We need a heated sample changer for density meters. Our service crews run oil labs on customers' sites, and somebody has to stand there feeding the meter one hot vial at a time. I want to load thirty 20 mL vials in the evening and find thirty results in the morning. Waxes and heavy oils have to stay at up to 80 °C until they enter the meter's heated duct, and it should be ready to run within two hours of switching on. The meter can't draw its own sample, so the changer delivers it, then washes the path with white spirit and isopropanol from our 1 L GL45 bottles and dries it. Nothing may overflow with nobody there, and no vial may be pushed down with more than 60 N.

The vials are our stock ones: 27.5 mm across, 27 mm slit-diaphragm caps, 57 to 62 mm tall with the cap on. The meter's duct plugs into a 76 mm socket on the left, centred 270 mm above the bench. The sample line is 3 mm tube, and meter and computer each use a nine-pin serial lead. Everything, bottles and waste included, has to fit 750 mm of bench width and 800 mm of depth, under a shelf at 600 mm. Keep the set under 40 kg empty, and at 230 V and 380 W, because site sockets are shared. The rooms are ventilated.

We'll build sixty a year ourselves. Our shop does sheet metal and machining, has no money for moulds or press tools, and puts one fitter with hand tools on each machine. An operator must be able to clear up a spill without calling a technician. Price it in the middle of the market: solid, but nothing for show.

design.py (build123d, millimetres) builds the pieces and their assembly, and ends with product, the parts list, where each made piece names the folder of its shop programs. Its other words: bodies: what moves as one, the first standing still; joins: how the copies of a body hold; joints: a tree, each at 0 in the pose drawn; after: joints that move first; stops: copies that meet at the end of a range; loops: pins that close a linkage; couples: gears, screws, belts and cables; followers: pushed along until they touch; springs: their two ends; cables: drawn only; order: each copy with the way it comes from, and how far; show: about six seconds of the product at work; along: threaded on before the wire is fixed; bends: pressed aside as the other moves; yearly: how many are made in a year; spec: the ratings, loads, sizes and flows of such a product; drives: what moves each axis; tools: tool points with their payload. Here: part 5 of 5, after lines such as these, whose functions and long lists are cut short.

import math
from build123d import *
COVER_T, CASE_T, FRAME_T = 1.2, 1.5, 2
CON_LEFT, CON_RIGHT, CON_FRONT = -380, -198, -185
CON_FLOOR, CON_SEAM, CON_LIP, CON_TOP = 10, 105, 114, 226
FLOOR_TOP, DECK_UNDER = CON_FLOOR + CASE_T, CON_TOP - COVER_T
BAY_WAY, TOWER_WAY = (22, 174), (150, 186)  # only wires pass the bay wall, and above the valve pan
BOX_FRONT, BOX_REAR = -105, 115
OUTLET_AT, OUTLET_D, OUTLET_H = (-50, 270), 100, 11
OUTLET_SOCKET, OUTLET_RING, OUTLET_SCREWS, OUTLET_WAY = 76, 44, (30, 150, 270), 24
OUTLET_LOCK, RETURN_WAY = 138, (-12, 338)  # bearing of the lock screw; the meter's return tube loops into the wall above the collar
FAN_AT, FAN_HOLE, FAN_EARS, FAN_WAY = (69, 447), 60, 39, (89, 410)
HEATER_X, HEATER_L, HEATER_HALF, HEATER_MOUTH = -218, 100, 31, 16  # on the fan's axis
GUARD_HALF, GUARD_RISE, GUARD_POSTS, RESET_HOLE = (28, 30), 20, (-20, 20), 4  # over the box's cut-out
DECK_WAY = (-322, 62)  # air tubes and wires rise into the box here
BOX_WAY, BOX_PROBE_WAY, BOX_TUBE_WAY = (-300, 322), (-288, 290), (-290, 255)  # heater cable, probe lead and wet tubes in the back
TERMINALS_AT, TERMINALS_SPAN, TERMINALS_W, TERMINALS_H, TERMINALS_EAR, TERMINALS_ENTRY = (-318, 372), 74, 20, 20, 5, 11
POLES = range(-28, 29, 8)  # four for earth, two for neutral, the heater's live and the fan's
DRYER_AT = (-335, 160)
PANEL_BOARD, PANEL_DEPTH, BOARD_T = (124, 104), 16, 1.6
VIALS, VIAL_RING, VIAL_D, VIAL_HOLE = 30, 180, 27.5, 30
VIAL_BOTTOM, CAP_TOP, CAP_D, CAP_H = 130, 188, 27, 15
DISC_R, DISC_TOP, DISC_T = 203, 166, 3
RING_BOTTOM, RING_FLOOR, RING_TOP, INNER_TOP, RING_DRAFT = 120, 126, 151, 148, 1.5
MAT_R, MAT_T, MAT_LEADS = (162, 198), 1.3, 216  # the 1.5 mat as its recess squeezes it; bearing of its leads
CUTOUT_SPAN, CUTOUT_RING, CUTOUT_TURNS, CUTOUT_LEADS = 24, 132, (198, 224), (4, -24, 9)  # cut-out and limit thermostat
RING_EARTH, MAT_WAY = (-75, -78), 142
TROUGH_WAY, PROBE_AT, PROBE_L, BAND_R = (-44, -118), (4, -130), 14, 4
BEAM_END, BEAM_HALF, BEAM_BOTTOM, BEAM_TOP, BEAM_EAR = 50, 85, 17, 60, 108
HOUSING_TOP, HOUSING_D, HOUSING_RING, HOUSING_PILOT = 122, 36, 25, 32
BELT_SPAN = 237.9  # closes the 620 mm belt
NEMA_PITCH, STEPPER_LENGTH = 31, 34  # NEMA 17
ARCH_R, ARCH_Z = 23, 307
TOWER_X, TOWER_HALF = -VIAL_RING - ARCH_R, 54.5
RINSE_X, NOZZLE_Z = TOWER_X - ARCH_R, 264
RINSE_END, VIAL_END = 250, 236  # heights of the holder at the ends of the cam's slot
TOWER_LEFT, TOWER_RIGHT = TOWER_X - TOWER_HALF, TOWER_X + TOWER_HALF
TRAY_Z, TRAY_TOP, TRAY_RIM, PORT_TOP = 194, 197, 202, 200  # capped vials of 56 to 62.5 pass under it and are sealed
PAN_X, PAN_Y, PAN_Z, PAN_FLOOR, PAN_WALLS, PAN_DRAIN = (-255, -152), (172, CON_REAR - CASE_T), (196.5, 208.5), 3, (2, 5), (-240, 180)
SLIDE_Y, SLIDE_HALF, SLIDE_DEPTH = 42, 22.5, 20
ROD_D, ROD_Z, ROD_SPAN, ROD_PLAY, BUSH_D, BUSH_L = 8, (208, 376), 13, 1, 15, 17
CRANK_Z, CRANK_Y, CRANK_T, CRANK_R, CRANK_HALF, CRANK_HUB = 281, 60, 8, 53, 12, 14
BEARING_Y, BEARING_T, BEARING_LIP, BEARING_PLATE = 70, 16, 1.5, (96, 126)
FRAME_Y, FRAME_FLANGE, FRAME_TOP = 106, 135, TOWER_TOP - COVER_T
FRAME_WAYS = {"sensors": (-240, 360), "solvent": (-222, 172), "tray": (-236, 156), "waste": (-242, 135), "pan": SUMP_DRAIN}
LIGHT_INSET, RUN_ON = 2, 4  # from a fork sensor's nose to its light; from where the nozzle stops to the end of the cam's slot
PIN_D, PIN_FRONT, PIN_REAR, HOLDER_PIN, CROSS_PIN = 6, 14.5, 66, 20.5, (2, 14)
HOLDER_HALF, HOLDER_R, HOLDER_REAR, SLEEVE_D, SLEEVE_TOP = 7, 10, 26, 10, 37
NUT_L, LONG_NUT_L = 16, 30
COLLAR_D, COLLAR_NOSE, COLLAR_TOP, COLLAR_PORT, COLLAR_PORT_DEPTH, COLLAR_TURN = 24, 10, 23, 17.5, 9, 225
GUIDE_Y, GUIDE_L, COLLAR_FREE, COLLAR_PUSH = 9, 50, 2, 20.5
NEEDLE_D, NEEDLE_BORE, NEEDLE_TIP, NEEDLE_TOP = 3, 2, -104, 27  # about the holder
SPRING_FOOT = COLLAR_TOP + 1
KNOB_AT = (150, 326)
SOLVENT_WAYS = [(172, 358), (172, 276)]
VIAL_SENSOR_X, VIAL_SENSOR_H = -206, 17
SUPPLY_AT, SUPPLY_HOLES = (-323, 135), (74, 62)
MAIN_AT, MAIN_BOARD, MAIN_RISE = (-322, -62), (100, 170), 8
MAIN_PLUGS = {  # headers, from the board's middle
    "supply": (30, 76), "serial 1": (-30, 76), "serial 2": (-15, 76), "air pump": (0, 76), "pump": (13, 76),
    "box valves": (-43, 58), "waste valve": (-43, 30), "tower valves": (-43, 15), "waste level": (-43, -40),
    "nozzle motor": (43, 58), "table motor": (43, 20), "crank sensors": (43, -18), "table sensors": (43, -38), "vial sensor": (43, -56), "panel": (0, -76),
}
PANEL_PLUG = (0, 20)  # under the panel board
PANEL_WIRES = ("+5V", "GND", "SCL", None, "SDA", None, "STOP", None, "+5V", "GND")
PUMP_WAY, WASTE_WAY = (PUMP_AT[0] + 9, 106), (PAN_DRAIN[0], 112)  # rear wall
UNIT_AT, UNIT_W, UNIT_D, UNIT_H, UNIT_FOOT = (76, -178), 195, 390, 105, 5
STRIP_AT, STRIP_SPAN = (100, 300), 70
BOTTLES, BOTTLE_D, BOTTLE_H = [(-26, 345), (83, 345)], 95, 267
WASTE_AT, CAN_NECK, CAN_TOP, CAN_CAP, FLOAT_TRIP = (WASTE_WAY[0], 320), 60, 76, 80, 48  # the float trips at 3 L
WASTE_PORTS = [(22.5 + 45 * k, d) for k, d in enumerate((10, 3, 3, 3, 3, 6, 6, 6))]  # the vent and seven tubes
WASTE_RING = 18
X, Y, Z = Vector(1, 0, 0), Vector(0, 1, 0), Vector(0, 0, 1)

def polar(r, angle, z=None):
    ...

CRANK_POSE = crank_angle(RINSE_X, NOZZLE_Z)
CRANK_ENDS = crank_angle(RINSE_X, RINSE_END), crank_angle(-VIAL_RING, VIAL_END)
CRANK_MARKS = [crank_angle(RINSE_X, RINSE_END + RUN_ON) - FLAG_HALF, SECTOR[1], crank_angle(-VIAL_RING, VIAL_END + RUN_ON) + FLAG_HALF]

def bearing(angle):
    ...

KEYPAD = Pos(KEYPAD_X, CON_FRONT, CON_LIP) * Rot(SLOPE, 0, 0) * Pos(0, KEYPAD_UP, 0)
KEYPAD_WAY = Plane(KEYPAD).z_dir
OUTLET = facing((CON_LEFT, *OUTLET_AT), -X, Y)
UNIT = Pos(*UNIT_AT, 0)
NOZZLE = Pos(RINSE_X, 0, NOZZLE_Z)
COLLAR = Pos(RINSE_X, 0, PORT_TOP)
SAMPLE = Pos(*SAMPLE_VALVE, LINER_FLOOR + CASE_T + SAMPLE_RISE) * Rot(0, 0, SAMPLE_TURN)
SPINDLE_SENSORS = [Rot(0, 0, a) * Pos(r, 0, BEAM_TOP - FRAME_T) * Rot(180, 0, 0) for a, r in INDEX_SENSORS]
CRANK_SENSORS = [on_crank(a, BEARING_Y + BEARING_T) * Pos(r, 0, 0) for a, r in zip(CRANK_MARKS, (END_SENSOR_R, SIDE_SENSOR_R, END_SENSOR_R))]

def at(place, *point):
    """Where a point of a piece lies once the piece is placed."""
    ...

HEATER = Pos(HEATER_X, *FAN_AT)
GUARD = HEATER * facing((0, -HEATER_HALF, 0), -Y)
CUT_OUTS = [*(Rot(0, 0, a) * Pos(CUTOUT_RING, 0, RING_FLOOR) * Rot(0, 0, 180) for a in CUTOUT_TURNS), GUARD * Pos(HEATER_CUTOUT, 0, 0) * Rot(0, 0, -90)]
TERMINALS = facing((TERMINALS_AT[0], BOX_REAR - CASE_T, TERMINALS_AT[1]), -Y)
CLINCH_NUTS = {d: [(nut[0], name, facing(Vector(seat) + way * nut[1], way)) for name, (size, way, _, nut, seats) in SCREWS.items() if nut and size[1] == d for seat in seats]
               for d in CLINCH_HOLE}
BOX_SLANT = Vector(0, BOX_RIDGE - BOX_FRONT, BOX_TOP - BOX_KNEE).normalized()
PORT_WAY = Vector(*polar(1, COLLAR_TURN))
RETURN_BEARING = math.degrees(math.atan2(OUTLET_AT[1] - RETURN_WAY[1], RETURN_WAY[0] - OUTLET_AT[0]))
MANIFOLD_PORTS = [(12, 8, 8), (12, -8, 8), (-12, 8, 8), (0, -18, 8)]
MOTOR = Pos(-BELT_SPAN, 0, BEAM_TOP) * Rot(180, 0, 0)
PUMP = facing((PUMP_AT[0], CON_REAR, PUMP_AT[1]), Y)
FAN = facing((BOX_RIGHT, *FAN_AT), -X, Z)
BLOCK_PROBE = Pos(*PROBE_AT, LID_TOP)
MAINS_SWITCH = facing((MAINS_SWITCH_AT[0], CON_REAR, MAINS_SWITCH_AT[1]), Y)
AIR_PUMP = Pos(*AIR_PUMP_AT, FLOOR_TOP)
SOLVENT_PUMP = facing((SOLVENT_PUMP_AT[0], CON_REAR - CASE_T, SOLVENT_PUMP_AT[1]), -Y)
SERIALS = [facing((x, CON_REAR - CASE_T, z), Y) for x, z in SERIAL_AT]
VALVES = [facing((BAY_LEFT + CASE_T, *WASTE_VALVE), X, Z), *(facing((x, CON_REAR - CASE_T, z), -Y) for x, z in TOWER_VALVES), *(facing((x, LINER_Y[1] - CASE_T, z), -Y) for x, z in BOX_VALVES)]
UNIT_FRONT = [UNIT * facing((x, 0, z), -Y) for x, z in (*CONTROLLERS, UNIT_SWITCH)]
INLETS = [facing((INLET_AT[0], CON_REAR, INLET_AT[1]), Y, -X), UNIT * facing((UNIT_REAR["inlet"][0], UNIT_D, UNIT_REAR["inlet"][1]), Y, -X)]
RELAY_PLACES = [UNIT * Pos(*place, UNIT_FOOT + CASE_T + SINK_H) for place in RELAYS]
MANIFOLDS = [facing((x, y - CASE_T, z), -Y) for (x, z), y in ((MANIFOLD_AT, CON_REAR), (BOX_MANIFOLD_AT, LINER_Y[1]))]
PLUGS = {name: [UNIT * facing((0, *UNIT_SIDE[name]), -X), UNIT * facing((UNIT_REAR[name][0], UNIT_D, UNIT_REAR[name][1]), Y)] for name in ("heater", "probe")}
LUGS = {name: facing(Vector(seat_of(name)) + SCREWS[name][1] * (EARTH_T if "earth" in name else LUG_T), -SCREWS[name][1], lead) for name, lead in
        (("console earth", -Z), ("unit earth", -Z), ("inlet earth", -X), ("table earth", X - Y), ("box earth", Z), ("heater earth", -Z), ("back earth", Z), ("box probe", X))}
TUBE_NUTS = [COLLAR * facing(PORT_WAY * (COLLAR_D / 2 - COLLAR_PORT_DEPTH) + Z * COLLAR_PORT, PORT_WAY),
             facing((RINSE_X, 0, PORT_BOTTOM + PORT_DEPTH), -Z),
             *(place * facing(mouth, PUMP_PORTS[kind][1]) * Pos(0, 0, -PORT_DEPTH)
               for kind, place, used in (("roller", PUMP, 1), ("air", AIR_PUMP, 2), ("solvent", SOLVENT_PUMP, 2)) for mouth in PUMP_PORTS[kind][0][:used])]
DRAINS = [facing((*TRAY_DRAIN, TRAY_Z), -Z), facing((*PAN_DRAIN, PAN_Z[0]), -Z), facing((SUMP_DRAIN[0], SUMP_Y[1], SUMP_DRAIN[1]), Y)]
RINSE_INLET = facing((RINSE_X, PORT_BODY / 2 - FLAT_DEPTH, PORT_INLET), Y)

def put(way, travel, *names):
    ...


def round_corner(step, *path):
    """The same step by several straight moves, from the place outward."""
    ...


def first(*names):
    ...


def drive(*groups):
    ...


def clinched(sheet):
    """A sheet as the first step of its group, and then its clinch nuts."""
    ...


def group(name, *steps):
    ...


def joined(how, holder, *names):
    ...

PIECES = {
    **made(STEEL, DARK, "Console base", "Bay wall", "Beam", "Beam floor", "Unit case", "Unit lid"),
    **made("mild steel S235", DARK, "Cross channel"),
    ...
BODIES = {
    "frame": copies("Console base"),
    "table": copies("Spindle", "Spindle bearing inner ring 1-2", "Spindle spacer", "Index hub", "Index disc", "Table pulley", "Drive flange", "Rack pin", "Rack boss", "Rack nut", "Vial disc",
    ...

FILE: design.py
JOINS = [
    *([f"Clinch nut M{d}-{k}", f"{sheet}-1", "press"] for d, nuts in CLINCH_NUTS.items() for k, (sheet, *_) in enumerate(nuts, 1)),
    *joined("press", "Console base", "Standoff M3x8 1-6", "Pilot pin 1-2"),
    *joined("press", "Console cover", "Standoff M3x12 1-4", "Standoff M3x16 1-4"),
    *joined("press", "Drive flange", "Rack pin"),
    *joined("press", "Index hub", "Dowel 1"),
    *joined("press", "Lift block", "Cross pin 1"),
    *joined("press", "Holder", "Cross pin 2"),
    # Only the inner rings are pressed. Of each pair of outer rings one is set in retaining compound, and the other floats
    *joined("glue", "Spindle housing", "Spindle bearing outer ring 2"),
    *joined("glue", "Bearing plate", "Crank bearing outer ring 1"),
    *joined("press", "Spindle", "Spindle bearing inner ring 1-2"),
    *joined("press", "Bearing plate", "Short pillar 1-4"),
    *joined("press", "Crank shaft", "Crank bearing inner ring 1-2", "Dowel 2", "Hub pin"),
    *joined("glue", "Lift block", "Ball bush 1-4"),  # the ball bushes are set in retaining compound
    *(join for k in (1, 2) for join in joined("glue", f"Shuttle block {k}", f"Long ball bush {k}")),
    *joined("weld", "Hood", "Hood floor"),
    *joined("weld", "Trough lid", "Lid neck"),
    *joined("weld", "Nozzle body", "Needle"),  # by laser, round the body's tip
    *joined("solder", "Panel board", "Grey key 1-7", "Stop key", "Start key"),
    *joined("snap", "Collar", "Collar seal"),
    *joined("glue", "Console cover", "Keypad overlay", "Floor insulation"),
    *joined("glue", "Box back", "Back insulation"),
    *joined("glue", "Box cover", "Left insulation", "Slope insulation", "Top insulation"),
    *joined("glue", "Trough shell", "Trough rim", "Trough floor insulation", "Trough wall insulation"),
    *joined("glue", "Heat ring", "Rim gasket", "Lid gasket"),  # adhesive-backed
    *joined("glue", "Unit case", "Stick-on foot 1-4"),
    *joined("snap", "Console base", "Mains inlet 1", "Rocker switch 1", "Large grommet 1-2"),
    *joined("snap", "Unit case", "Mains inlet 2", "Rocker switch 2", "Controller 1-2", "Probe plug 1-2"),
    *(join for k, sheet in enumerate(("Bay wall", "Console cover", "Box cover", "Bay wall", "Box back"), 3) for join in joined("snap", sheet, f"Large grommet {k}")),
    *joined("snap", "Tower frame", "Middle grommet 1-5"),
    *(join for k, sheet in enumerate(("Box back", "Liner", "Box back", "Trough shell", "Cut-out guard"), 1) for join in joined("snap", sheet, f"Lead grommet {k}")),
    *joined("snap", "Tower cover", "Small grommet 1-2"),
    *joined("snap", "Box cover", "Small grommet 3"),
    *(join for k in (1, 2) for join in joined("rests", f"Bottle cap {k}", f"Tag ring {k}")),
    *joined("rests", "Vial block", f"Vial 1-{VIALS}"),
]


def valves(*numbers):
    return [f"Valve {part} {k}" for k in numbers for part in ("body", "coil")]


def bearing_rings(name, k):
    return [f"{name} bearing {side} ring {k}" for side in ("inner", "outer")]


ORDER = [
    # Console
    *clinched("Console base"), put(-Z, 10, "Standoff M3x8 1-6"), put(-X, 10, "Pilot pin 1-2"), put(-Z, 5, "Rubber foot 1-4"), *drive("feet"),
    put(Z, 100, "Supply"), *drive("supply"), put(Z, 100, "Air pump"), *drive("air pump"), put(Z, 12, "Tube nut 4-5"), put(Z, 100, "Main board"), *drive("main board"),
    put(-Y, 25, "Earth lug 1"), put(-Y, 25, "Serrated washer 1"), round_corner(*drive("console earth"), Y * -25, Z * 50),
    put(Y, 40, "Mains inlet 1", "Rocker switch 1", "Large grommet 1-2"), round_corner(first("Serial socket 1-2"), Y * -35, Z * 160), put(Y, 8, "Jack post 1-4"),
    put(Y, 70, "Pump", "Pump rotor"), *drive("pump"), put(-Z, 12, "Tube nut 3"),
    group("valve pan", first("Valve pan"), put(Y, 5, "Drain barb 3")),
    group("bay", *clinched("Bay wall"), put(X, 60, "@valve pan"), put(X, 10, *valves(1)), *drive("valve pan", "waste valve"), put(X, 10, "Large grommet 3", "Large grommet 6")),
    put(Z, 220, "@bay"), *drive("bay side"),

    # Nozzle and its drive
    group("lift", first("Lift block"), put(-Z, 20, "Ball bush 1-2"), put(Z, 20, "Ball bush 3-4"), put(Y, 40, "Nozzle pin"), put(-Z, 18, "Cross pin 1"),
          put(Y, 16, "Roller spacer 1"), put(Y, 14, "Roller 1"), put(Y, 10, "Roller spacer 2"), put(Y, 8, "Roller 2"), put(Y, 4, "Washer"), *drive("rollers")),
    group("upper shuttle", first("Shuttle block 2"), put(X, 48, "Long ball bush 2")),
    group("slides", first("Shuttle block 1"), put(X, 48, "Long ball bush 1"), put(Z, 12, "Lift rod 1-2"), put(Z, 115, "@lift"), put(Z, 12, "@upper shuttle"),
          put(X, 60, "Shift rod 1-2"), put(-X, 10, "Cheek 1"), put(X, 10, "Cheek 2"), put(Y, 20, "Cam plate"), *drive("cheeks", "shift rods", "lift rods")),
    # Bearings go onto their shaft first, pressed by the inner ring, and then slide into their seat
    group("crank shaft", first("Crank shaft"), put(-Y, 8, "Dowel 2"), put(-Y, 40, "Vane"), *drive("vane"),
          put(-Y, 28, *bearing_rings("Crank", 2)), put(-Y, 23, "Bearing spacer"), put(-Y, 18, *bearing_rings("Crank", 1))),
    group("crank", first("Bearing plate"), put(-Y, 5, "Short pillar 1-4"), put(Y, 30, "@crank shaft"), put(-bearing(CRANK_POSE), 6, "Parallel key"), put(-Y, 10, "Crank"), *drive("crank"),
          *(put(bearing(mark), 16, f"Fork sensor {k}") for k, mark in enumerate(CRANK_MARKS, 3)), *drive("crank sensors")),
    group("frame", *clinched("Tower frame"), put(Y, 20, "Nozzle motor", "Nozzle motor shaft"), *drive("worm motor"), put(Y, 10, "Middle grommet 1-5")),
    group("collar", first("Collar"), put(-Z, 5, "Collar seal"), put(Z, 5, "O-ring"), put(Z, 5, "Spring seat"), put(PORT_WAY, 10, "Tube nut 1")),
    group("needle", first("Nozzle body"), put(-Z, 45, "Needle"), put(Z, 12, "Long tube nut")),
    group("nozzle", first("Holder"), put(-Z, 10, "Collar spring"), put(-Z, 10, "@collar"), put(Z, 60, "Guide screw"), put(Z, 125, "@needle"), put(X, 8, "Ball plunger")),
    group("tray", first("Drip tray"), put(Z, 75, "Rinse port"), *drive("rinse port"), put(-Z, 12, "Tube nut 2"), put(Y, 5, "Inlet barb"), put(-Z, 5, "Drain barb 1"),
          put(-Z, 10, "Vial sensor"), *drive("vial sensor"), put(-Y, 10, "Right pane"), *drive("right pane")),
    group("tower", first("@slides"), put(Y, 12, "@crank"), *drive("pillars"), put(Y, 10, "Long pillar 1-4"), put(Y, 16, "@frame"), *drive("frame pillars"),
          put(-bearing(CRANK_POSE), 70, "Hub pin"), put(-Y, 20, "Face plate"), *drive("face plate"), put(-Y, 20, "Tongue"), *drive("tongue"),
          put(-Y, 15, "@nozzle"), put(Z, 16, "Cross pin 2"), put(-Z, 45, "@tray"), *drive("drip tray")),
    put(Z, 220, "@tower"), *drive("frame foot", "frame side", "bay rear"),
    group("pan", first("Leak pan"), put(-Z, 5, "Drain barb 2")),
    put(Z, 210, "@pan"), *drive("leak pan"),

    # Covers and the heated box
    group("panel", first("Panel board"), put(KEYPAD_WAY, 5, "Grey key 1-7", "Stop key", "Start key"), put(KEYPAD_WAY, 5, "Display", "Display glass"), *drive("display")),
    group("console cover", *clinched("Console cover"), put(KEYPAD_WAY, 18, "Standoff M3x16 1-4"), put(-Z, 14, "Standoff M3x12 1-4"),
          put(-KEYPAD_WAY, 22, "@panel"), *drive("panel board"), put(KEYPAD_WAY, 5, "Keypad overlay"), put(Z, 20, "Large grommet 4", "Dryer"), put(-Z, 14, "Thin nut M12 1")),
    put(Z, 390, "@console cover"), *drive("cover left", "cover right", "cover rear", "cover bay"), put(-X, 5, "Service panel"), *drive("service panel"),
    group("tower cover", *clinched("Tower cover"), put(X, 26, "Needle valve", "Small grommet 1-2"), put(-X, 26, "Thin nut M8 3")),
    put(Z, 170, "Tower side"), *drive("tower left"), put(Z, 205, "@tower cover"), *drive("tower right", "tower lip"),
    group("tower back", *clinched("Tower back"), put(-Y, 10, *valves(2, 3), "Manifold 1", "Solvent pump"), *drive("tower valves", "manifold", "solvent pump"),
          put(-Z, 12, "Tube nut 6-7")),
    put(Y, 100, "@tower back"), *drive("tower back right", "tower back left"),
    group("hood floor", *clinched("Hood floor")),
    group("hood", *clinched("Hood"), put(Y, 95, "@hood floor")),
    group("guard", first("Cut-out guard"), put(-X, 10, "Lead grommet 5")),
    group("heater", first("Box heater"), put(-Y, 5, "Box cut-out", "Hot earth lug 3"), put(-Y, 5, "Serrated washer 6"), *drive("box cut-out", "heater earth"),
          put(-Y, 8, "Guard post 1-2"), put(-Y, 22, "@guard"), *drive("guard")),
    group("box back", *clinched("Box back"), put(X, 10, "Lead grommet 1"), put(Y, 10, "Lead grommet 3", "Large grommet 7", "Cable gland 2"), put(-Y, 10, "Gland nut 2"), put(-Y, 25, "Back insulation"),
          put(-Y, 15, "Hot earth lug 4"), put(-Y, 15, "Serrated washer 7"), *drive("back earth"), put(-Y, 15, "Terminal block"), *drive("box terminals"),
          put(-Y, 150, "@heater"), *drive("box heater"), put(X, 40, "Fan motor", "Fan wheel"), *drive("fan"), put(X, 60, "@hood"), *drive("hood front", "hood rear")),
    put(Z, 170, "@box back"), *drive("box back", "box tie rear", "box tie side"), put(Z, 15, "Floor insulation"),
    group("liner", *clinched("Liner"), put(X, 10, "Lead grommet 2"), put(-Y, 10, *valves(4), "Vent valve body", "Vent valve coil", "Manifold 2", "Thermocouple"),
          *drive("box valves", "box manifold", "box probe"), put(-Y, 10, "Hot earth lug 2"), put(-Y, 10, "Serrated washer 5"), *drive("box earth"),
          put(Z, 60, "Sample valve body", "Sample valve coil"), *drive("sample valve"), put(Z, 20, "Partition"), *drive("partition")),
    put(-Y, 130, "@liner"), *drive("liner"),
    group("box cover", *clinched("Box cover"), put(-X, 15, "Outlet collar", "Small grommet 3", "Large grommet 5"), *drive("outlet", "duct lock"),
          put(X, 15, "Left insulation"), put(-Z, 20, "Top insulation"), put(-X.cross(BOX_SLANT), 15, "Slope insulation")),
    put(Z, 275, "@box cover"), *drive("box left", "box top"),
    group("skirt", *clinched("Skirt")),
    put(-Y, 165, "@skirt"), *drive("skirt"), put(-Y, 20, "Left pane"), *drive("left pane"), put(-Y, 10, "Door"), put(-Y, 5, "Washer 2-3"), *drive("door top", "door bottom"),

    # Beam, trough and rack are built aside, stand on their own three feet, and slide in under the nozzle onto two pilot pins
    group("spindle shaft", first("Spindle"), put(-Z, 100, *bearing_rings("Spindle", 2)), put(-Z, 92, "Spindle spacer")),
    group("spindle", first("Spindle housing"), put(Z, 100, "@spindle shaft"), put(-Z, 45, *bearing_rings("Spindle", 1))),
    group("index", first("Index hub"), put(Z, 8, "Dowel 1"), put(Z, 12, "Index disc"), *drive("index disc")),
    group("front foot", first("Levelling foot 1"), put(Z, 20, "Thin nut M8 1")),
    group("rear foot", first("Levelling foot 2"), put(Z, 20, "Thin nut M8 2")),
    group("beam floor", *clinched("Beam floor"), put(Z, 10, "Earthing spring"), *drive("earthing spring"), put(-Z, 5, "Beam foot"), *drive("beam foot")),
    group("heat ring", first("Heat ring"), put(-Z, 10, "Heater mat"), put(-Z, 10, "Clamp ring"), *drive("heater mat"),
          put(Z, 30, "Table cut-out", "Limit thermostat", "Hot earth lug 1"), put(Z, 30, "Serrated washer 4"), *drive("table cut-out", "table earth"),
          put(Z, 10, "Rim gasket", "Lid gasket")),
    group("lid", first("Trough lid"), put(Z, 25, "Lid neck"), put(Z, 16, "Block probe", "Probe band"), put(-Z, 25, "Thin nut M12 4")),
    group("shell", first("Trough shell"), put(Z, 45, "Trough floor insulation"), put(Z, 45, "Trough wall insulation"),
          put(-Z, 10, "Cable gland 1"), put(Z, 45, "Gland nut 1", "Lead grommet 4")),
    group("flange", first("Drive flange"), put(Z, 10, "Rack pin")),
    group("disc", first("Vial disc"), put(-Z, 10, "Rack boss"), *drive("rack boss")),
    group("table", *clinched("Beam"), put(Z, 40, "@spindle"), *drive("housing"), put(-Z, 50, "@index"), *drive("index hub"),
          put(Y, 11, "Fork sensor 1"), put(-Y, 14, "Fork sensor 2"), *drive("index sensors"), put(-Z, 30, "Table pulley"), *drive("table pulley"),
          put(Z, 30, "Table motor", "Table motor shaft"), *drive("table motor"), put(-Z, 20, "Motor pulley"), *drive("motor pulley"),
          {**first("Belt"), "in_place": "wound"},  # an endless belt, laid over both pulleys with the motor slid in
          put(Z, 10, "Left post"), *drive("left post"), put(X, 10, "Cross channel"), round_corner(first("Nut M4 1-2"), X * 8, Z * -30), *drive("cross channel"),
          put(Z, 15, "Post 1-2"), put(-Z, 35, "Leg 1-2"), put(-Z, 20, "@front foot"), put(-Z, 20, "@rear foot"), put(-Z, 45, "@beam floor"), *drive("beam floor front", "beam floor rear"),
          put(Z, 120, "@shell"), put(Z, 50, "Ring spacer 1-3"), put(Z, 110, "@heat ring"), *drive("trough"), put(Z, 80, "Trough rim"),
          put(Z, 55, "@lid"), *drive("trough lid"), put(Z, 40, "@flange"), round_corner(*drive("drive flange"), X * 48, Z * 25),
          put(Z, 60, "Vial block"), put(Z, 25, "@disc"), put(Z, 12, "Rack nut"), put(Z, 60, f"Vial 1-{VIALS}", f"Vial cap 1-{VIALS}")),
    put(X, 130, "@table"), round_corner(*drive("beam front"), X * 10, Y * -100), round_corner(*drive("beam rear"), X * 10, Y * 120),

    # Heater power unit and bottles
    group("power unit", *clinched("Unit case"), put(-Z, 5, "Stick-on foot 1-4"), put(Z, 100, "Heat sink 1-2", "Terminal strip"), *drive("heat sinks", "terminal strip"),
          put(Z, 65, "Solid-state relay 1-2"), *drive("relays"),
          put(-Y, 10, "Earth lug 3"), put(-Y, 10, "Serrated washer 3"), *drive("inlet earth"), put(-X, 10, "Earth lug 2"), put(-X, 10, "Serrated washer 2"), *drive("unit earth"),
          put(-X, 20, "Heater plug 1", "Probe plug 1"), put(X, 15, "Thin nut M12 2"), put(Y, 36, "Heater plug 2", "Probe plug 2", "Mains inlet 2"), put(-Y, 15, "Thin nut M12 3"),
          put(-Y, 65, "Controller 1-2", "Controller display 1-2", "Rocker switch 2"), put(Z, 10, "Unit lid"), *drive("lid top", "lid side")),
    put(X, 200, "@power unit"), put(Z, 20, "Bottle 1-2", "Bottle cap 1-2", "Tag ring 1-2", "Tag 1-2"),
    group("waste cap", first("Waste cap"), put(-Z, 22, "Level switch", "Float")),
    group("waste", first("Waste can"), put(Z, 48, "@waste cap")),
    put(Y, 20, "@waste"),
]

ARCH = [(ARCH_R * (1 - math.cos(math.radians(a))), ARCH_Z - NOZZLE_Z + ARCH_R * math.sin(math.radians(a))) for a in range(0, 181, 10)]


def travel(points, seconds):
    return [{"move": {"shift": round(x, 3), "lift": round(z, 3)}, "seconds": seconds, "steady": True} for x, z in points]


SHOW = [
    *travel(ARCH[:1], 0.4),
    {"move": {"table": 5 * 360 / VIALS}, "seconds": 1.2},
    *travel(ARCH[1:], 0.04), *travel([(2 * ARCH_R, VIAL_END + RUN_ON - NOZZLE_Z)], 0.6),
    {"move": {"pump": 720, "fan": 1440}, "seconds": 0.8, "steady": True},
    *travel(ARCH[-1:], 0.6), *travel(ARCH[-2::-1], 0.04),
    {"move": {"table": 6 * 360 / VIALS}, "seconds": 0.4},
    *travel([(0, RINSE_END + RUN_ON - NOZZLE_Z)], 0.5),
]

# Electrics
# Console: mains inlet with a T1 A fuse -> rocker switch in the live core -> supply, 24 V 2.2 A; earth to its own lug on the base and on to the supply.
# Main board: 24 V in through a 2 A fuse; a step-down converter gives 5 V 0.5 A for processor, panel, sensors and serial lines. The stop key
#   drops relay K1, which cuts the 24 V of all drivers, so motors stop and the vent valve falls open.
#   Table motor, 1.1 A a phase: A4988, four cores. Nozzle motor, 0.6 A (limited to 1 A): DRV8871, two cores. Pump, 0.4 A: DRV8871, two cores.
#   Six valves, 0.11 to 0.3 A, solvent pump, 0.13 A, and air pump, 0.25 A (1.2 A at its start): a 60 V 2 A MOSFET, a diode and two cores each;
#   a resettable fuse for each of these two pumps.
#   Two table sensors, three crank sensors and the vial sensor: processor inputs, three cores each. No axis has a brake or an encoder.
#   At switch-on the crank turns away from the side that its middle fork reports until that fork changes, at the top; only then may the table turn.
#   Float switch of the waste can: an input, two cores; a full can or a loose lead stops the run.
#   Panel: a ten-way ribbon. Meter and computer: MAX202, three cores each.
#   Plugs, by series and ways: supply VH 2; pump XA 2, air pump XA 3, nozzle motor XA 4, box valves XA 6; waste valve XH 2, table motor XH 4,
#   tower valves XH 6; float and sensors PH 2, 3, 6 and 9. Only the two serial leads are alike, XH 3, and they have one pin-out.
# Power unit, in its 230 V version: inlet with a T2.5 A fuse -> rocker switch -> terminal strip (earth, neutral and live, two ways each)
#   -> two controllers and two solid-state relays, 1.5 A in all. Table, 220 W: left socket. Box, 100 W: rear socket. Each has
#   silicone-insulated cores, a gland, a cut-out in series and a type K probe. The box's cable ends on a ceramic terminal block; its fourth core
#   takes the live from the strip to the fan, so the fan runs whenever the heater can.
#   The table's probe slides on the vial block, so the controller shows and holds the block's own temperature. Only 3.3 W/K pass from ring to block:
#   while that warms up, about 70 min to 80 C, the limit thermostat holds the ring under 120 C. A cold vial follows its pocket with a time
#   constant of 8 min, so a run waits 25 min after loading.
# Earth: console base, power unit, heat ring, box heater, box back and liner have lugs of their own, and the rack its spring. The coats are masked
#   round each screw hole, so that lugs and covers lie on bare metal.
# Fluids
# Air: room -> roller pump -> manifold 2 -> collar. Manifold 2 also takes drying air (dryer -> air pump -> valve 4) and has the vent valve,
#   the only one that is open without current. No solvent enters these tubes.
# Solvent: valves 2 and 3, and air from the needle valve -> manifold 1 -> solvent pump -> side of the rinse port.
# The needle leads to the sample valve: on, to the meter; off, to waste. The meter's return and the rinse port's drain (valve 1) go to waste;
#   drip tray, leak pan and valve pan drain there by their fall. A run makes 2.6 L at most, and the can's float trips at 3 L.
# No liquid enters the console's electrics bay: its tubes carry air. The box's wet tubes leave by its back, the others stay right of the bay wall.
# Sample: vent valve and sample valve on, roller pump forward; air over the sample drives it up the needle. Return: the pump runs backward.
# Rinse, in the port: vent valve, valve 2 or 3 and the solvent pump on; solvent goes down round the needle and up through it, while the roller
#   pump creeps forward and keeps it out of the collar. Valve 1 then empties the well.
# Dry: air pump and valve 4. The collar lifts off, and so guards the vial, at a little over 2 bar.
BROWN, BLUE, GREEN, RED, GREY, COAL = [f"{colour} plastic" for colour in ("#6b4226", "#2848b8", "#2fa37c", "#b0283c", "#77767c", "#1c1c1e")]
TUBE, PROBE_LEAD = "#a9d4f0 plastic", "#2c5aa0 plastic"


def cable(d, finish, *corners, reach=25, moving=None):
    """A run through its corners, each rounded over reach at most; its first point may lie on a moving body."""
    corners = [Vector(corner) for corner in corners]
    ways = [(b - a).normalized() for a, b in zip(corners, corners[1:])]
    room = [(b - a).length * (0.98 if k in (0, len(ways) - 1) else 0.49) for k, (a, b) in enumerate(zip(corners, corners[1:]))]
    points = [(corners[0], ways[0])]
    for k, corner in enumerate(corners[1:-1]):
        back = min(reach, room[k], room[k + 1])
        points += [(corner - ways[k] * back, ways[k]), (corner + ways[k + 1] * back, ways[k + 1])]
    points.append((corners[-1], ways[-1]))
    kept = [points[0], *(now for before, now, after in zip(points, points[1:], points[2:]) if (now[0] - (after if after is points[-1] else before)[0]).length > 2), points[-1]]
    through = [["frame", [round(v, 2) for v in point], [round(v, 4) for v in way]] for point, way in kept]
    if moving:
        through[0][0] = moving
    return {"d": d, "finish": finish, "through": through}


def bow(d, finish, *points):
    """A free run, smooth through its points."""
    points = [Vector(point) for point in points]
    legs = [(b - a).normalized() for a, b in zip(points, points[1:])]
    ways = [*legs[:1] * 2, *((a + b).normalized() for a, b in zip(legs[1:-2], legs[2:-1])), *legs[-1:] * 2]
    return {"d": d, "finish": finish, "through": [["frame", [round(v, 2) for v in point], [round(v, 4) for v in way]] for point, way in zip(points, ways)]}


def twin(*corners):
    """A red and a black core side by side."""
    corners, aside = [Vector(corner) for corner in corners], Vector(0.5, 0.5, 0.5)
    ends = [(corners[1] - corners[0]).normalized(), (corners[-1] - corners[-2]).normalized()]
    start, end = (aside - way * aside.dot(way) for way in ends)
    shifts = [start, start, *[aside] * (len(corners) - 4), end, end]
    return [cable(1.3, finish, *(corner + shift * s for corner, shift in zip(corners, shifts))) for finish, s in ((RED, 1), (COAL, -1))]


def header(name, height, offset=0):
    """The last two corners of a run that drops onto a header of the main board."""
    x, y = MAIN_AT[0] + MAIN_PLUGS[name][0], MAIN_AT[1] + MAIN_PLUGS[name][1]
    x, y = (x, y + offset) if abs(MAIN_PLUGS[name][0]) > 40 else (x + offset, y)
    return (x, y, height), (x, y, CON_FLOOR + MAIN_RISE + BOARD_T)


def lead(place, start, way, length):
    """A terminal of a placed part, and the corner that lies length straight out from it."""
    return at(place, *start), at(place, *(Vector(start) + way * length))


def into(place, start, way, length):
    return lead(place, start, way, length)[::-1]


def lug_end(name, length=14):
    return into(LUGS[name], (16, 0, 2.1), X, length)


def supply_end(k, height):
    x, y = SUPPLY_AT[0] + 43, SUPPLY_AT[1] + 10 * (k - 2)
    return (x, y, height), (x, y, FLOOR_TOP + 16)


def coil_end(k, length=12):
    return lead(VALVES[k], (7, 0, 40), Z, length)


def nut_end(k, length):
    return lead(TUBE_NUTS[k - 1], (0, 0, NUT_L), Z, length)


def port(k, side, length=14):
    return lead(VALVES[k], (0, side * 17, 8), Y * side, length)


def manifold_end(number, k, length=14):
    start = MANIFOLD_PORTS[k]
    return into(MANIFOLDS[number - 1], start, X * math.copysign(1, start[0]) if start[0] else -Y, length)


def down_tower(x, dy, dz):
    """From behind the tower's frame through the bay wall, and forward and down in the console."""
    y, z = TOWER_WAY[0] + dy, TOWER_WAY[1] + dz
    return (x, y, z + 50), (x, y, z), (-286 - dy, y, z), (-286 - dy + 0.8 * dz, 80, 128 + dz)


def through_frame(name, front=12, rear=14):
    x, z = FRAME_WAYS[name]
    return (x, FRAME_Y - front, z), (x, FRAME_Y + rear, z)


def deck(dx, dy, low, high):
    return (DECK_WAY[0] + dx, DECK_WAY[1] + dy, high), (DECK_WAY[0] + dx, DECK_WAY[1] + dy, low)


def can_end(k, height):
    """Down through a port of the waste can's cap."""
    x, y = (middle + out for middle, out in zip(WASTE_AT, polar(WASTE_RING, WASTE_PORTS[k][0])))
    return (x, y, height), (x, y, CAN_TOP - 2)


def to_waste(k):
    """From the tower's foot through the rear wall to the can, as one of a tube and three drains."""
    dx, dz = {4: (-5.1, 3), 5: (-3.8, -2.2), 6: (3.8, -2.2), 7: (0, 4.4)}[k]
    x, z = WASTE_WAY[0] + dx, WASTE_WAY[1] + dz
    return (x, 170, z), (x, 240, z), *can_end(k, z - 3)


def from_box(k, dx, dz):
    """Out through the backs of liner and box, over the deck and down to the can."""
    x, z = BOX_TUBE_WAY[0] + dx, BOX_TUBE_WAY[1] + dz
    return *((DECK_WAY[0] + 2 + dx, y, z - 2) for y in (8, 40)), (x, 80, z), (x, 240, z), *can_end(k, 200 + 4 * dz)


def pole_end(k, side, length):
    """A clamp of the box's terminal block: the cable's cores come from below, the loads' leave upward."""
    return lead(TERMINALS, (POLES[k], side * (TERMINALS_W / 2 - 4), TERMINALS_ENTRY), Y * side, length)


def strip_end(k, side, height):
    return into(UNIT * Pos(*STRIP_AT, UNIT_FOOT + CASE_T), (10 * k - 25, side * 6, 7.5), Z, height)


def relay_end(k, x, y, height=20):
    return into(RELAY_PLACES[k], (14 * x, 22 * y, 19), Z, height)


def controller_end(k, x, y, length=22):
    return into(UNIT_FRONT[k], (17 * x, y, -54), -Z, length)


def socket_end(k, x, y, length):
    return into(PLUGS["heater"][k], (x, y, -12), -Z, length)


def inlet_end(k, pole, length):
    return lead(INLETS[k], ((-7, 3, -32), (7, 3, -32), (0, 7, -32))[pole], -Z, length)


def tab_end(k, side, length):
    x, y, z = CUTOUT_LEADS
    return into(CUT_OUTS[k], (x * side, y, z), -Y, length)


def through_guard(side):
    return [at(GUARD, x - GUARD_HALF[0], -1.1 * side, CUTOUT_LEADS[2]) for x in (-22, 5)]


def in_unit(*points):
    return [at(UNIT, *point) for point in points]


RIBBON = [(k - (len(PANEL_WIRES) - 1) / 2) * 1.27 for k in range(len(PANEL_WIRES))]
SPLIT, BOX_SPLIT = Vector(*TROUGH_WAY, RING_FLOOR), Vector(BOX_WAY[0], BOX_REAR - 14, BOX_WAY[1])  # where the sheaths end, inside the glands
MAT_ENDS = [[polar(r, MAT_LEADS + s * 0.6, z) for r, z in ((MAT_WAY - 1, height), (MAT_WAY - 1, RING_BOTTOM - 1.2), (MAT_R[0] + 4, RING_BOTTOM - 1.2))]
            for s, height in ((-1, RING_FLOOR + CUTOUT_LEADS[2]), (1, INNER_TOP - 4))]
SOLVENT_BOWS = [(-41, 330, 317), (-66, 295, 343), (-108, 215, 367)], [(60, 337, 319), (-14, 300, 349), (-65, 262, 344), (-106, 215, 318)]

CABLES = [
    # Mains and 24 V in the console
    cable(2.2, BROWN, *inlet_end(0, 0, 18), (-350, 158, 118), *into(MAINS_SWITCH, (3.5, 0, -17.1), -Z, 12)),
    cable(2.2, BROWN, *lead(MAINS_SWITCH, (-3.5, 0, -17.1), -Z, 44), (-340, 118, 88), *supply_end(0, 88)),
    cable(2.2, BLUE, *inlet_end(0, 1, 36), (-330, 125, 68), *supply_end(1, 68)),
    cable(2.2, GREEN, *inlet_end(0, 2, 14), (-342, 160, 54), (-330, 184, 46), *lug_end("console earth", 16)),
    cable(2.2, GREEN, *lug_end("console earth", 12)[::-1], (-308, 176, 52), *supply_end(2, 54)),
    *(cable(2.2, finish, *supply_end(k, z)[::-1], (-288, 85 + 10 * k, z), *header("supply", z, offset)) for finish, k, z, offset in ((COAL, 3, 60, 2.5), (RED, 4, 64, -2.5))),

    # Motors and pumps
    cable(4, GREY, *lead(MOTOR, (0, 27, 4.5 - STEPPER_LENGTH), Y, 32), *header("table motor", 72)),
    *twin((TOWER_X, 124.5, 373), (TOWER_X, 124.5, 385), (-214, 146, 385), *down_tower(-224, -1, 3), *header("nozzle motor", 86)),
    *twin(*lead(PUMP, (0, 0, -64), -Z, 30), (-309, 100, 110), *header("pump", 90)),
    *twin(*lead(AIR_PUMP, (-38, 0, 19), -X, 11), (-372, 38, 44), *header("air pump", 50, -1.25)),
    *twin(*lead(SOLVENT_PUMP, (0, 30, 32.7), Z, 14), *down_tower(-219, -1, -2), *header("tower valves", 79, 5)),

    # Sensors
    *(cable(2.5, GREY, *lead(place, (20, -3.5 * s, 9), Y * -s, 60), (-150, s * 42, 49), (-190, s * 25, 50), (-264, s * 25, 50), *header("table sensors", 46 + 2 * s, 2.5 * s))
      for place, s in zip(SPINDLE_SENSORS, (1, -1))),
    *(cable(2, GREY, *lead(place, (20, 3.5 * s, 9), Y * s, 12), *way, *((FRAME_WAYS["sensors"][0] + dx, y, FRAME_WAYS["sensors"][1] + dz) for y in (94, 140 + 3 * k)),
            *down_tower(-232 + 3 * k, -4.5, 3 - 3 * k), (-276, -50, 92 - 3 * k), *header("crank sensors", 66, 6 * (1 - k)), reach=14)
      for k, (place, s, way, dx, dz) in enumerate(zip(CRANK_SENSORS, (1, -1, -1), ([(-251, 94, 345)], [], [(-156, 94, 262), (-156, 94, 362)]), (-2, 1.5, 0.5), (-0.5, -1.5, 2)))),
    cable(2.5, GREY, (VIAL_SENSOR_X, 10.5, 181), (VIAL_SENSOR_X, BAY_WAY[0], 181), (-232, BAY_WAY[0], BAY_WAY[1]), (-284, BAY_WAY[0], BAY_WAY[1]), *header("vial sensor", 100)),
    cable(3, GREY, (*WASTE_AT, CAN_CAP + 4), (*WASTE_AT, 140), (PUMP_WAY[0] - 3, 250, PUMP_WAY[1]), (PUMP_WAY[0] - 3, 130, PUMP_WAY[1]), (-334, 60, 118), (-346, -50, 104), *header("waste level", 70)),

    # Valves, panel and serial sockets
    *twin(*lead(VALVES[0], (9.5, 0, 30), X, 20), (-228, BAY_WAY[0] + 4, BAY_WAY[1] - 2), (-290, BAY_WAY[0] + 4, BAY_WAY[1] - 2), *header("waste valve", 120)),
    *(core for k, x, dz in ((1, -216, 2), (2, -210, -2)) for core in twin(*coil_end(k, 8), *down_tower(x, 3, dz), *header("tower valves", 70 + 3 * k, 5 * k - 10))),
    *(core for start, x, y, dx, dy, offset in (([*coil_end(3, 9), (-322, -28, 330)], -322, -24, -4, 3, -5), ([*coil_end(4, 9), (-274, -28, 318)], -274, -20, 0, 5, 0),
                                               (lead(SAMPLE, (0, 12, 88), Z, 30), -312, -30, 0, 1, 5))
      for core in twin(*start, (x, y, 400), *deck(dx, dy, 150, 400), *header("box valves", 110, offset))),
    *(cable(1, GREY, *lead(KEYPAD, (PANEL_PLUG[0] + offset, PANEL_PLUG[1], -PANEL_DEPTH - BOARD_T), -Z, 30), *header("panel", 70, offset)) for offset in RIBBON),
    *(cable(3, GREY, *lead(place, (0, 0, -9), -Z, 24), (-300 - 8 * k, 140, 68 + 12 * k), *header(f"serial {k}", 68 + 12 * k)) for k, place in enumerate(SERIALS, 1)),

    # Inside the power unit
    cable(2.2, BROWN, *inlet_end(1, 0, 20), *in_unit((184, 300, 24), (184, 60, 23)), *into(UNIT_FRONT[2], (3.5, 0, -17.1), -Z, 16)),
    cable(2.2, BROWN, *lead(UNIT_FRONT[2], (-3.5, 0, -17.1), -Z, 30), *in_unit((176, 80, 17), (176, 250, 34)), *strip_end(5, -1, 26)),
    cable(2.2, BLUE, *inlet_end(1, 1, 20), *strip_end(3, 1, 40)),
    cable(2.2, GREEN, *inlet_end(1, 2, 12), *in_unit((124, 346, 62), (112, 366, 30)), *lug_end("inlet earth", 26)),
    cable(2.2, GREEN, *lug_end("inlet earth", 40)[::-1], *in_unit((90, 350, 30)), *strip_end(1, 1, 22)),
    *(cable(2.2, finish, *strip_end(way, -1, 30 + 6 * k)[::-1], *in_unit((x + 6 * k, 240, 44 + 6 * k), (x + 6 * k, 112, 44 + 6 * k)), *controller_end(k, 1 - 2 * k, y, length))
      for k in (0, 1) for finish, way, x, y, length in ((BROWN, 4, 101, -16, 22), (BLUE, 3, 97, -8, 28))),
    *(cable(1.6, finish, *controller_end(k, side, 4, 30)[::-1], *relay_end(k, side, -1, 16)) for k in (0, 1) for finish, side in ((RED, -1), (COAL, 1))),
    *(cable(2.2, BROWN, *strip_end(4 + k, 1, 72)[::-1], *relay_end(k, 1, 1, 24)) for k in (0, 1)),
    cable(2.2, BROWN, *relay_end(0, -1, 1)[::-1], *in_unit((32, 300, 70)), *socket_end(1, 1.8, -1.8, 30)),
    cable(2.2, BROWN, *strip_end(4, 1, 56)[::-1], *socket_end(1, 1.8, 1.8, 48)),
    cable(2.2, BLUE, *strip_end(2, 1, 46)[::-1], *socket_end(1, -1.8, -1.8, 36)),
    cable(2.2, GREEN, *strip_end(0, 1, 40)[::-1], *socket_end(1, -1.8, 1.8, 42)),
    cable(2.2, BROWN, *relay_end(1, -1, 1, 30)[::-1], *in_unit((36, 130, 94), (36, 70, 94)), *socket_end(0, 0, -2.6, 22)),
    cable(2.2, BLUE, *strip_end(2, -1, 46)[::-1], *in_unit((28, 240, 62), (32, 70, 88)), *socket_end(0, -2.2, 1.4, 20)),
    cable(2.2, GREEN, *strip_end(0, -1, 40)[::-1], *in_unit((22, 240, 56), (28, 74, 86)), *socket_end(0, 2.2, 1.4, 16)),
    cable(2.5, PROBE_LEAD, *lead(PLUGS["probe"][1], (0, 0, -16), -Z, 40), *in_unit((92, 240, 76)), *controller_end(0, 1, 14, 40)),
    cable(2.5, PROBE_LEAD, *lead(PLUGS["probe"][0], (0, 0, -16), -Z, 12), *in_unit((48, 24, 96), (102, 30, 96), (103, 90, 90)), *controller_end(1, -1, 16, 30)),

    # Table heater, probe and earth; the live passes the limit thermostat and the cut-out
    bow(7, GREY, *lead(PLUGS["heater"][0], (0, 0, 46), Z, 4), (-2, -130, 76), (-25, -122, 69), (*TROUGH_WAY, 88), SPLIT),
    bow(2.5, GREEN, *lug_end("unit earth", 1)[::-1], (62, -164, 57), (47, -158, 62), (30, -150, 72), (20, -142, 84)),  # goes on in the heater cable's sleeve
    cable(2.5, PROBE_LEAD, *lead(PLUGS["probe"][0], (0, 0, 24), Z, 12), (22, -152, 99), (*PROBE_AT, 99), at(BLOCK_PROBE, 0, 0, -PROBE_L)),
    cable(2, BROWN, SPLIT, SPLIT + Z * 11, *tab_end(1, -1, 12)),
    cable(2, BROWN, *tab_end(1, 1, 9)[::-1], polar(115, 240, 142), polar(115, 218, 142), *tab_end(0, 1, 9)),
    cable(2, BROWN, *tab_end(0, -1, 9)[::-1], *MAT_ENDS[0], reach=6),
    cable(2, BLUE, SPLIT, SPLIT + Z * 18, polar(146, 232, INNER_TOP - 4), *MAT_ENDS[1], reach=6),
    cable(2, GREEN, SPLIT, SPLIT + Z * 9, *lug_end("table earth", 9)),

    # Box heater, fan, probe and earth
    cable(6, GREY, *lead(PLUGS["heater"][1], (0, 0, 46), Z, 24), (40, 282, 4), (-60, 228, 4), (-165, 228, 4), (-185, 228, BOX_WAY[1] - 40), (BOX_WAY[0], 228, BOX_WAY[1]), BOX_SPLIT, reach=40),
    cable(2.5, PROBE_LEAD, *lead(PLUGS["probe"][1], (0, 0, 24), Z, 38), (90, 262, 2), (-50, 218, 2), (-172, 218, 2), (-190, 218, BOX_PROBE_WAY[1] - 20), (BOX_PROBE_WAY[0], 218, BOX_PROBE_WAY[1]),
          (BOX_PROBE_WAY[0], 80, BOX_PROBE_WAY[1]), (-284, 40, 340), (-296, 36, 404), (-296, 18, 404), *lug_end("box probe", 10)),
    *(cable(2, finish, BOX_SPLIT, BOX_SPLIT - Y * 12, *pole_end(k, -1, 20)[::-1]) for k, finish in ((2, GREEN), (4, BLUE), (6, BROWN), (7, BROWN))),
    cable(2, GREEN, *pole_end(0, -1, 16), *lug_end("back earth", 12)),
    cable(2, GREEN, *pole_end(0, 1, 26), *lug_end("box earth", 72), reach=10),
    cable(2, GREEN, *pole_end(2, 1, 30), (-290, 48, 409), *lug_end("heater earth", 22), reach=10),
    cable(2, BROWN, *pole_end(6, 1, 54), (-298, 29, 436), *through_guard(1), *tab_end(2, 1, 6)),
    cable(2, BROWN, *tab_end(2, -1, 6)[::-1], *through_guard(-1)[::-1], (-288, 40, 450), *into(HEATER, (-HEATER_L / 2, -12, 0), -X, 18)),
    cable(2, BLUE, *pole_end(4, 1, 69), *into(HEATER, (-HEATER_L / 2, 12, 0), -X, 26)),
    *(cable(1.6, finish, *pole_end(pole, 1, 16), *(Vector(x, *FAN_WAY) + Vector(0, *polar(1.1, 120 * k)) for x in (TERMINALS_AT[0] + POLES[pole] + 4, -66)), *into(FAN, (-14, 6 * k, -52), -Z, 28))
      for k, (pole, finish) in enumerate(((7, BROWN), (5, BLUE), (3, GREEN)), -1)),

    # Tubes, PFA 3 x 2: solvents and air to the solvent pump, and on to the rinse port
    *(bow(3, TUBE, (*bottle, 10), (*bottle, BOTTLE_H + 8), *free, (TOWER_RIGHT + 4, *way), (-158, *way), *port(k, 1, 4)[::-1])
      for k, (bottle, way, free) in enumerate(zip(BOTTLES, SOLVENT_WAYS, SOLVENT_BOWS), 1)),
    cable(3, TUBE, *port(1, -1, 23), *manifold_end(1, 0, 22)[1:]),
    cable(3, TUBE, *port(2, -1, 20), (-199, 195.5, 203), (-199, 195.5, 262), *manifold_end(1, 1)[1:]),
    cable(3, TUBE, (TOWER_RIGHT - 22.8, *KNOB_AT), (-200, *KNOB_AT), (-251, 162, 290), *manifold_end(1, 2, 17)),
    cable(3, TUBE, *manifold_end(1, 3, 26)[::-1], *nut_end(6, 80)[::-1]),

    cable(3, TUBE, *nut_end(7, 24), (-227, 164, 250), (-227, 164, FRAME_WAYS["solvent"][1]), *through_frame("solvent", 24, 24)[::-1], *into(RINSE_INLET, (0, 0, 7), Z, 26), reach=14),

    # Roller pump, whose other nozzle is open to the room; drying air and vent; all to the collar
    cable(3, TUBE, *nut_end(3, 19), (PUMP_WAY[0] + 5, 196, PUMP_WAY[1]), (PUMP_WAY[0] + 3, 120, PUMP_WAY[1]), *deck(-5.5, -2, 128, 260)[::-1],
          (DECK_WAY[0] - 5.5, 6, 260), *manifold_end(2, 3, 26)),
    cable(3, TUBE, (*DRYER_AT, CON_TOP - 18), (*DRYER_AT, 194), (-366, 150, 192), (-360, 80, 110), *nut_end(4, 34)[::-1]),
    cable(3, TUBE, *nut_end(5, 34), *deck(-2.2, -5, 122, 254)[::-1], (DECK_WAY[0] - 4, 12, 254), *port(3, -1, 8)[::-1]),
    cable(3, TUBE, *port(3, 1, 37), *manifold_end(2, 2)[1:]),
    cable(3, TUBE, *manifold_end(2, 1, 13)[::-1], *port(4, 1)[:1]),
    cable(3, TUBE, *nut_end(1, 12), (-246, -30, 280), (-250, -20, 416), (-282, 10, 416), *manifold_end(2, 0, 22), reach=60, moving="collar"),

    # Sample, and the four ways to waste
    cable(3, TUBE, *lead(NOZZLE, (0, 0, NEEDLE_TOP + LONG_NUT_L), Z, 111), (-272, -10, 432), *into(SAMPLE, (23, 0, 9), X, 12), reach=130, moving="lift"),
    cable(3, TUBE, *lead(SAMPLE, (0, -23, 9), -Y, 20), (-272, -80, 298), (-325, -76, 304), (-356, *OUTLET_AT), (CON_LEFT - OUTLET_H, *OUTLET_AT), reach=40),
    cable(3, TUBE, *lead(SAMPLE, (0, 23, 9), Y, 12), *from_box(2, 0, 0)),
    cable(3, TUBE, *port(4, -1, 16), (-300, -8, 252), (DECK_WAY[0] + 5, -8, 256), *from_box(1, 3, 2.5)),
    cable(3, COAL, *(at(OUTLET, *polar(r, RETURN_BEARING, OUTLET_H / 2)) for r in (OUTLET_SOCKET / 2, OUTLET_D / 2 + 3)), (-392, *RETURN_WAY), (-356, *RETURN_WAY),
          (-356, -12, 248), (DECK_WAY[0] - 1, -12, 249), *from_box(3, -2.5, -3.5), reach=14),
    cable(3, TUBE, *nut_end(2, 10), (-244, 4, 113), (-249, 12, 126), *port(0, 1, 20)[::-1]),
    cable(3, TUBE, *port(0, -1, 7), *through_frame("waste"), *to_waste(4), reach=12),

    # Drains of tray and pans, 6 x 4, falling all the way
    cable(6, TUBE, *lead(DRAINS[0], (0, 0, 11), Z, 19), *through_frame("tray", 30, 22), *to_waste(6), reach=18),
    cable(6, TUBE, at(DRAINS[1], 0, 0, 11), (*PAN_DRAIN, to_waste(7)[0][2]), *to_waste(7)[1:], reach=20),
    cable(6, TUBE, *lead(DRAINS[2], (0, 0, 11), Z, 24), *to_waste(5), reach=20),
]

SAMPLED = ["Vial cap-1", f"Vial cap-{VIALS - 4}"]
NOZZLE_FORCE = 60  # N on a vial at most: 25 from the collar's spring, and 35 at which a blocked needle leaves its detent

product = {
    "name": "Heated 30-vial sample changer",
    "yearly": 60,
    "pieces": PIECES,
    "bodies": BODIES,
    "joins": JOINS,
    "joints": [
        {"name": "table", "type": "hinge", "on": "frame", "moves": "table", "at": [0, 0, HOUSING_TOP - 4], "axis": list(Z)},  # indexed only while the needle is out of the vials
        {"name": "table rotor", "type": "hinge", "on": "frame", "moves": "table rotor", "at": [-BELT_SPAN, 0, BEAM_TOP + 10], "axis": list(Z)},
        {"name": "nozzle", "type": "hinge", "on": "frame", "moves": "crank", "at": [TOWER_X, BEARING_Y + BEARING_T / 2, CRANK_Z], "axis": list(Y),
         "range": [round(CRANK_ENDS[0] - CRANK_POSE + 0.1, 1), round(CRANK_ENDS[1] - CRANK_POSE - 0.1, 1)]},
        {"name": "shift", "type": "slide", "on": "frame", "moves": "shuttle", "at": [RINSE_X, SLIDE_Y, ROD_Z[1]], "axis": list(X), "range": [0, 2 * ARCH_R],
         "after": {"lift": ARCH_Z - NOZZLE_Z}},
        {"name": "lift", "type": "slide", "on": "shuttle", "moves": "lift", "at": [RINSE_X, SLIDE_Y, NOZZLE_Z], "axis": list(Z), "range": [VIAL_END - NOZZLE_Z, ARCH_Z + ARCH_R - NOZZLE_Z],
         "after": {"shift": 2 * ARCH_R}},
        {"name": "collar", "type": "slide", "on": "lift", "moves": "collar", "at": [RINSE_X, 0, PORT_TOP + COLLAR_TOP - 3], "axis": list(Z), "range": [-COLLAR_FREE, COLLAR_PUSH]},
        {"name": "pump", "type": "hinge", "on": "frame", "moves": "pump rotor", "at": list(at(PUMP, 0, 0, -5)), "axis": list(Y)},
        {"name": "fan", "type": "hinge", "on": "frame", "moves": "fan wheel", "at": list(at(FAN, 0, 0, -20)), "axis": list(X)},
    ],
    "loops": [{"between": ["crank", "lift"], "type": "slot", "at": [RINSE_X, PIN_REAR - 2.5, NOZZLE_Z], "axis": list(Y), "along": list(bearing(CRANK_POSE))}],
    "stops": [{"joint": "collar", "at": -COLLAR_FREE, "between": ["Guide screw-1", "Holder-1"]}],
    "couples": [{"follows": "table rotor", "drive": "table", "between": ["Motor pulley-1", "Table pulley-1"], "belt": "Belt-1"}],
    "followers": [{"joint": "collar", "between": ["Collar seal-1", "Rinse port-1", *SAMPLED], "toward": -1}],
    "springs": [{"copy": "Collar spring-1", "from": ["collar", list(at(COLLAR, 0, 0, SPRING_FOOT))], "to": ["lift", list(at(NOZZLE, 0, 0, -HOLDER_HALF))]}],
    "drives": [
        {"joint": "table", "by": ["Table motor-1", "Table motor shaft-1"], "rated": 1, "peak": 1.5, "speed": 30},
        {"joint": "nozzle", "by": ["Nozzle motor-1", "Nozzle motor shaft-1"], "rated": 3.5, "peak": 5, "speed": 75},
        {"joint": "pump", "by": ["Pump-1", "Pump rotor-1"], "rated": 0.35, "peak": 0.5, "speed": 600},
        {"joint": "fan", "by": ["Fan motor-1", "Fan wheel-1"], "rated": 0.008, "peak": 0.012, "speed": 14400},
    ],
    "tools": [{"on": "Needle-1", "at": list(at(NOZZLE, 0, 0, NEEDLE_TIP)), "payload_kg": 0.02}, {"on": "Vial disc-1", "at": [0, 0, DISC_TOP], "payload_kg": 0.6}],
    "cables": CABLES,  # the tubes stand among them
    "bends": [[cap, "Needle-1"] for cap in SAMPLED],
    "order": ORDER,
    "show": SHOW,
    "spec": {"grams": 35700, "volts": 230, "watts": 380, "hot": {"Heater mat-1": 130, "Box heater-1": 130},
             "loads": [{"on": "Vial-1", "newtons": NOZZLE_FORCE, "way": list(-Z), "at": [-VIAL_RING, 0, VIAL_BOTTOM]}]},
}
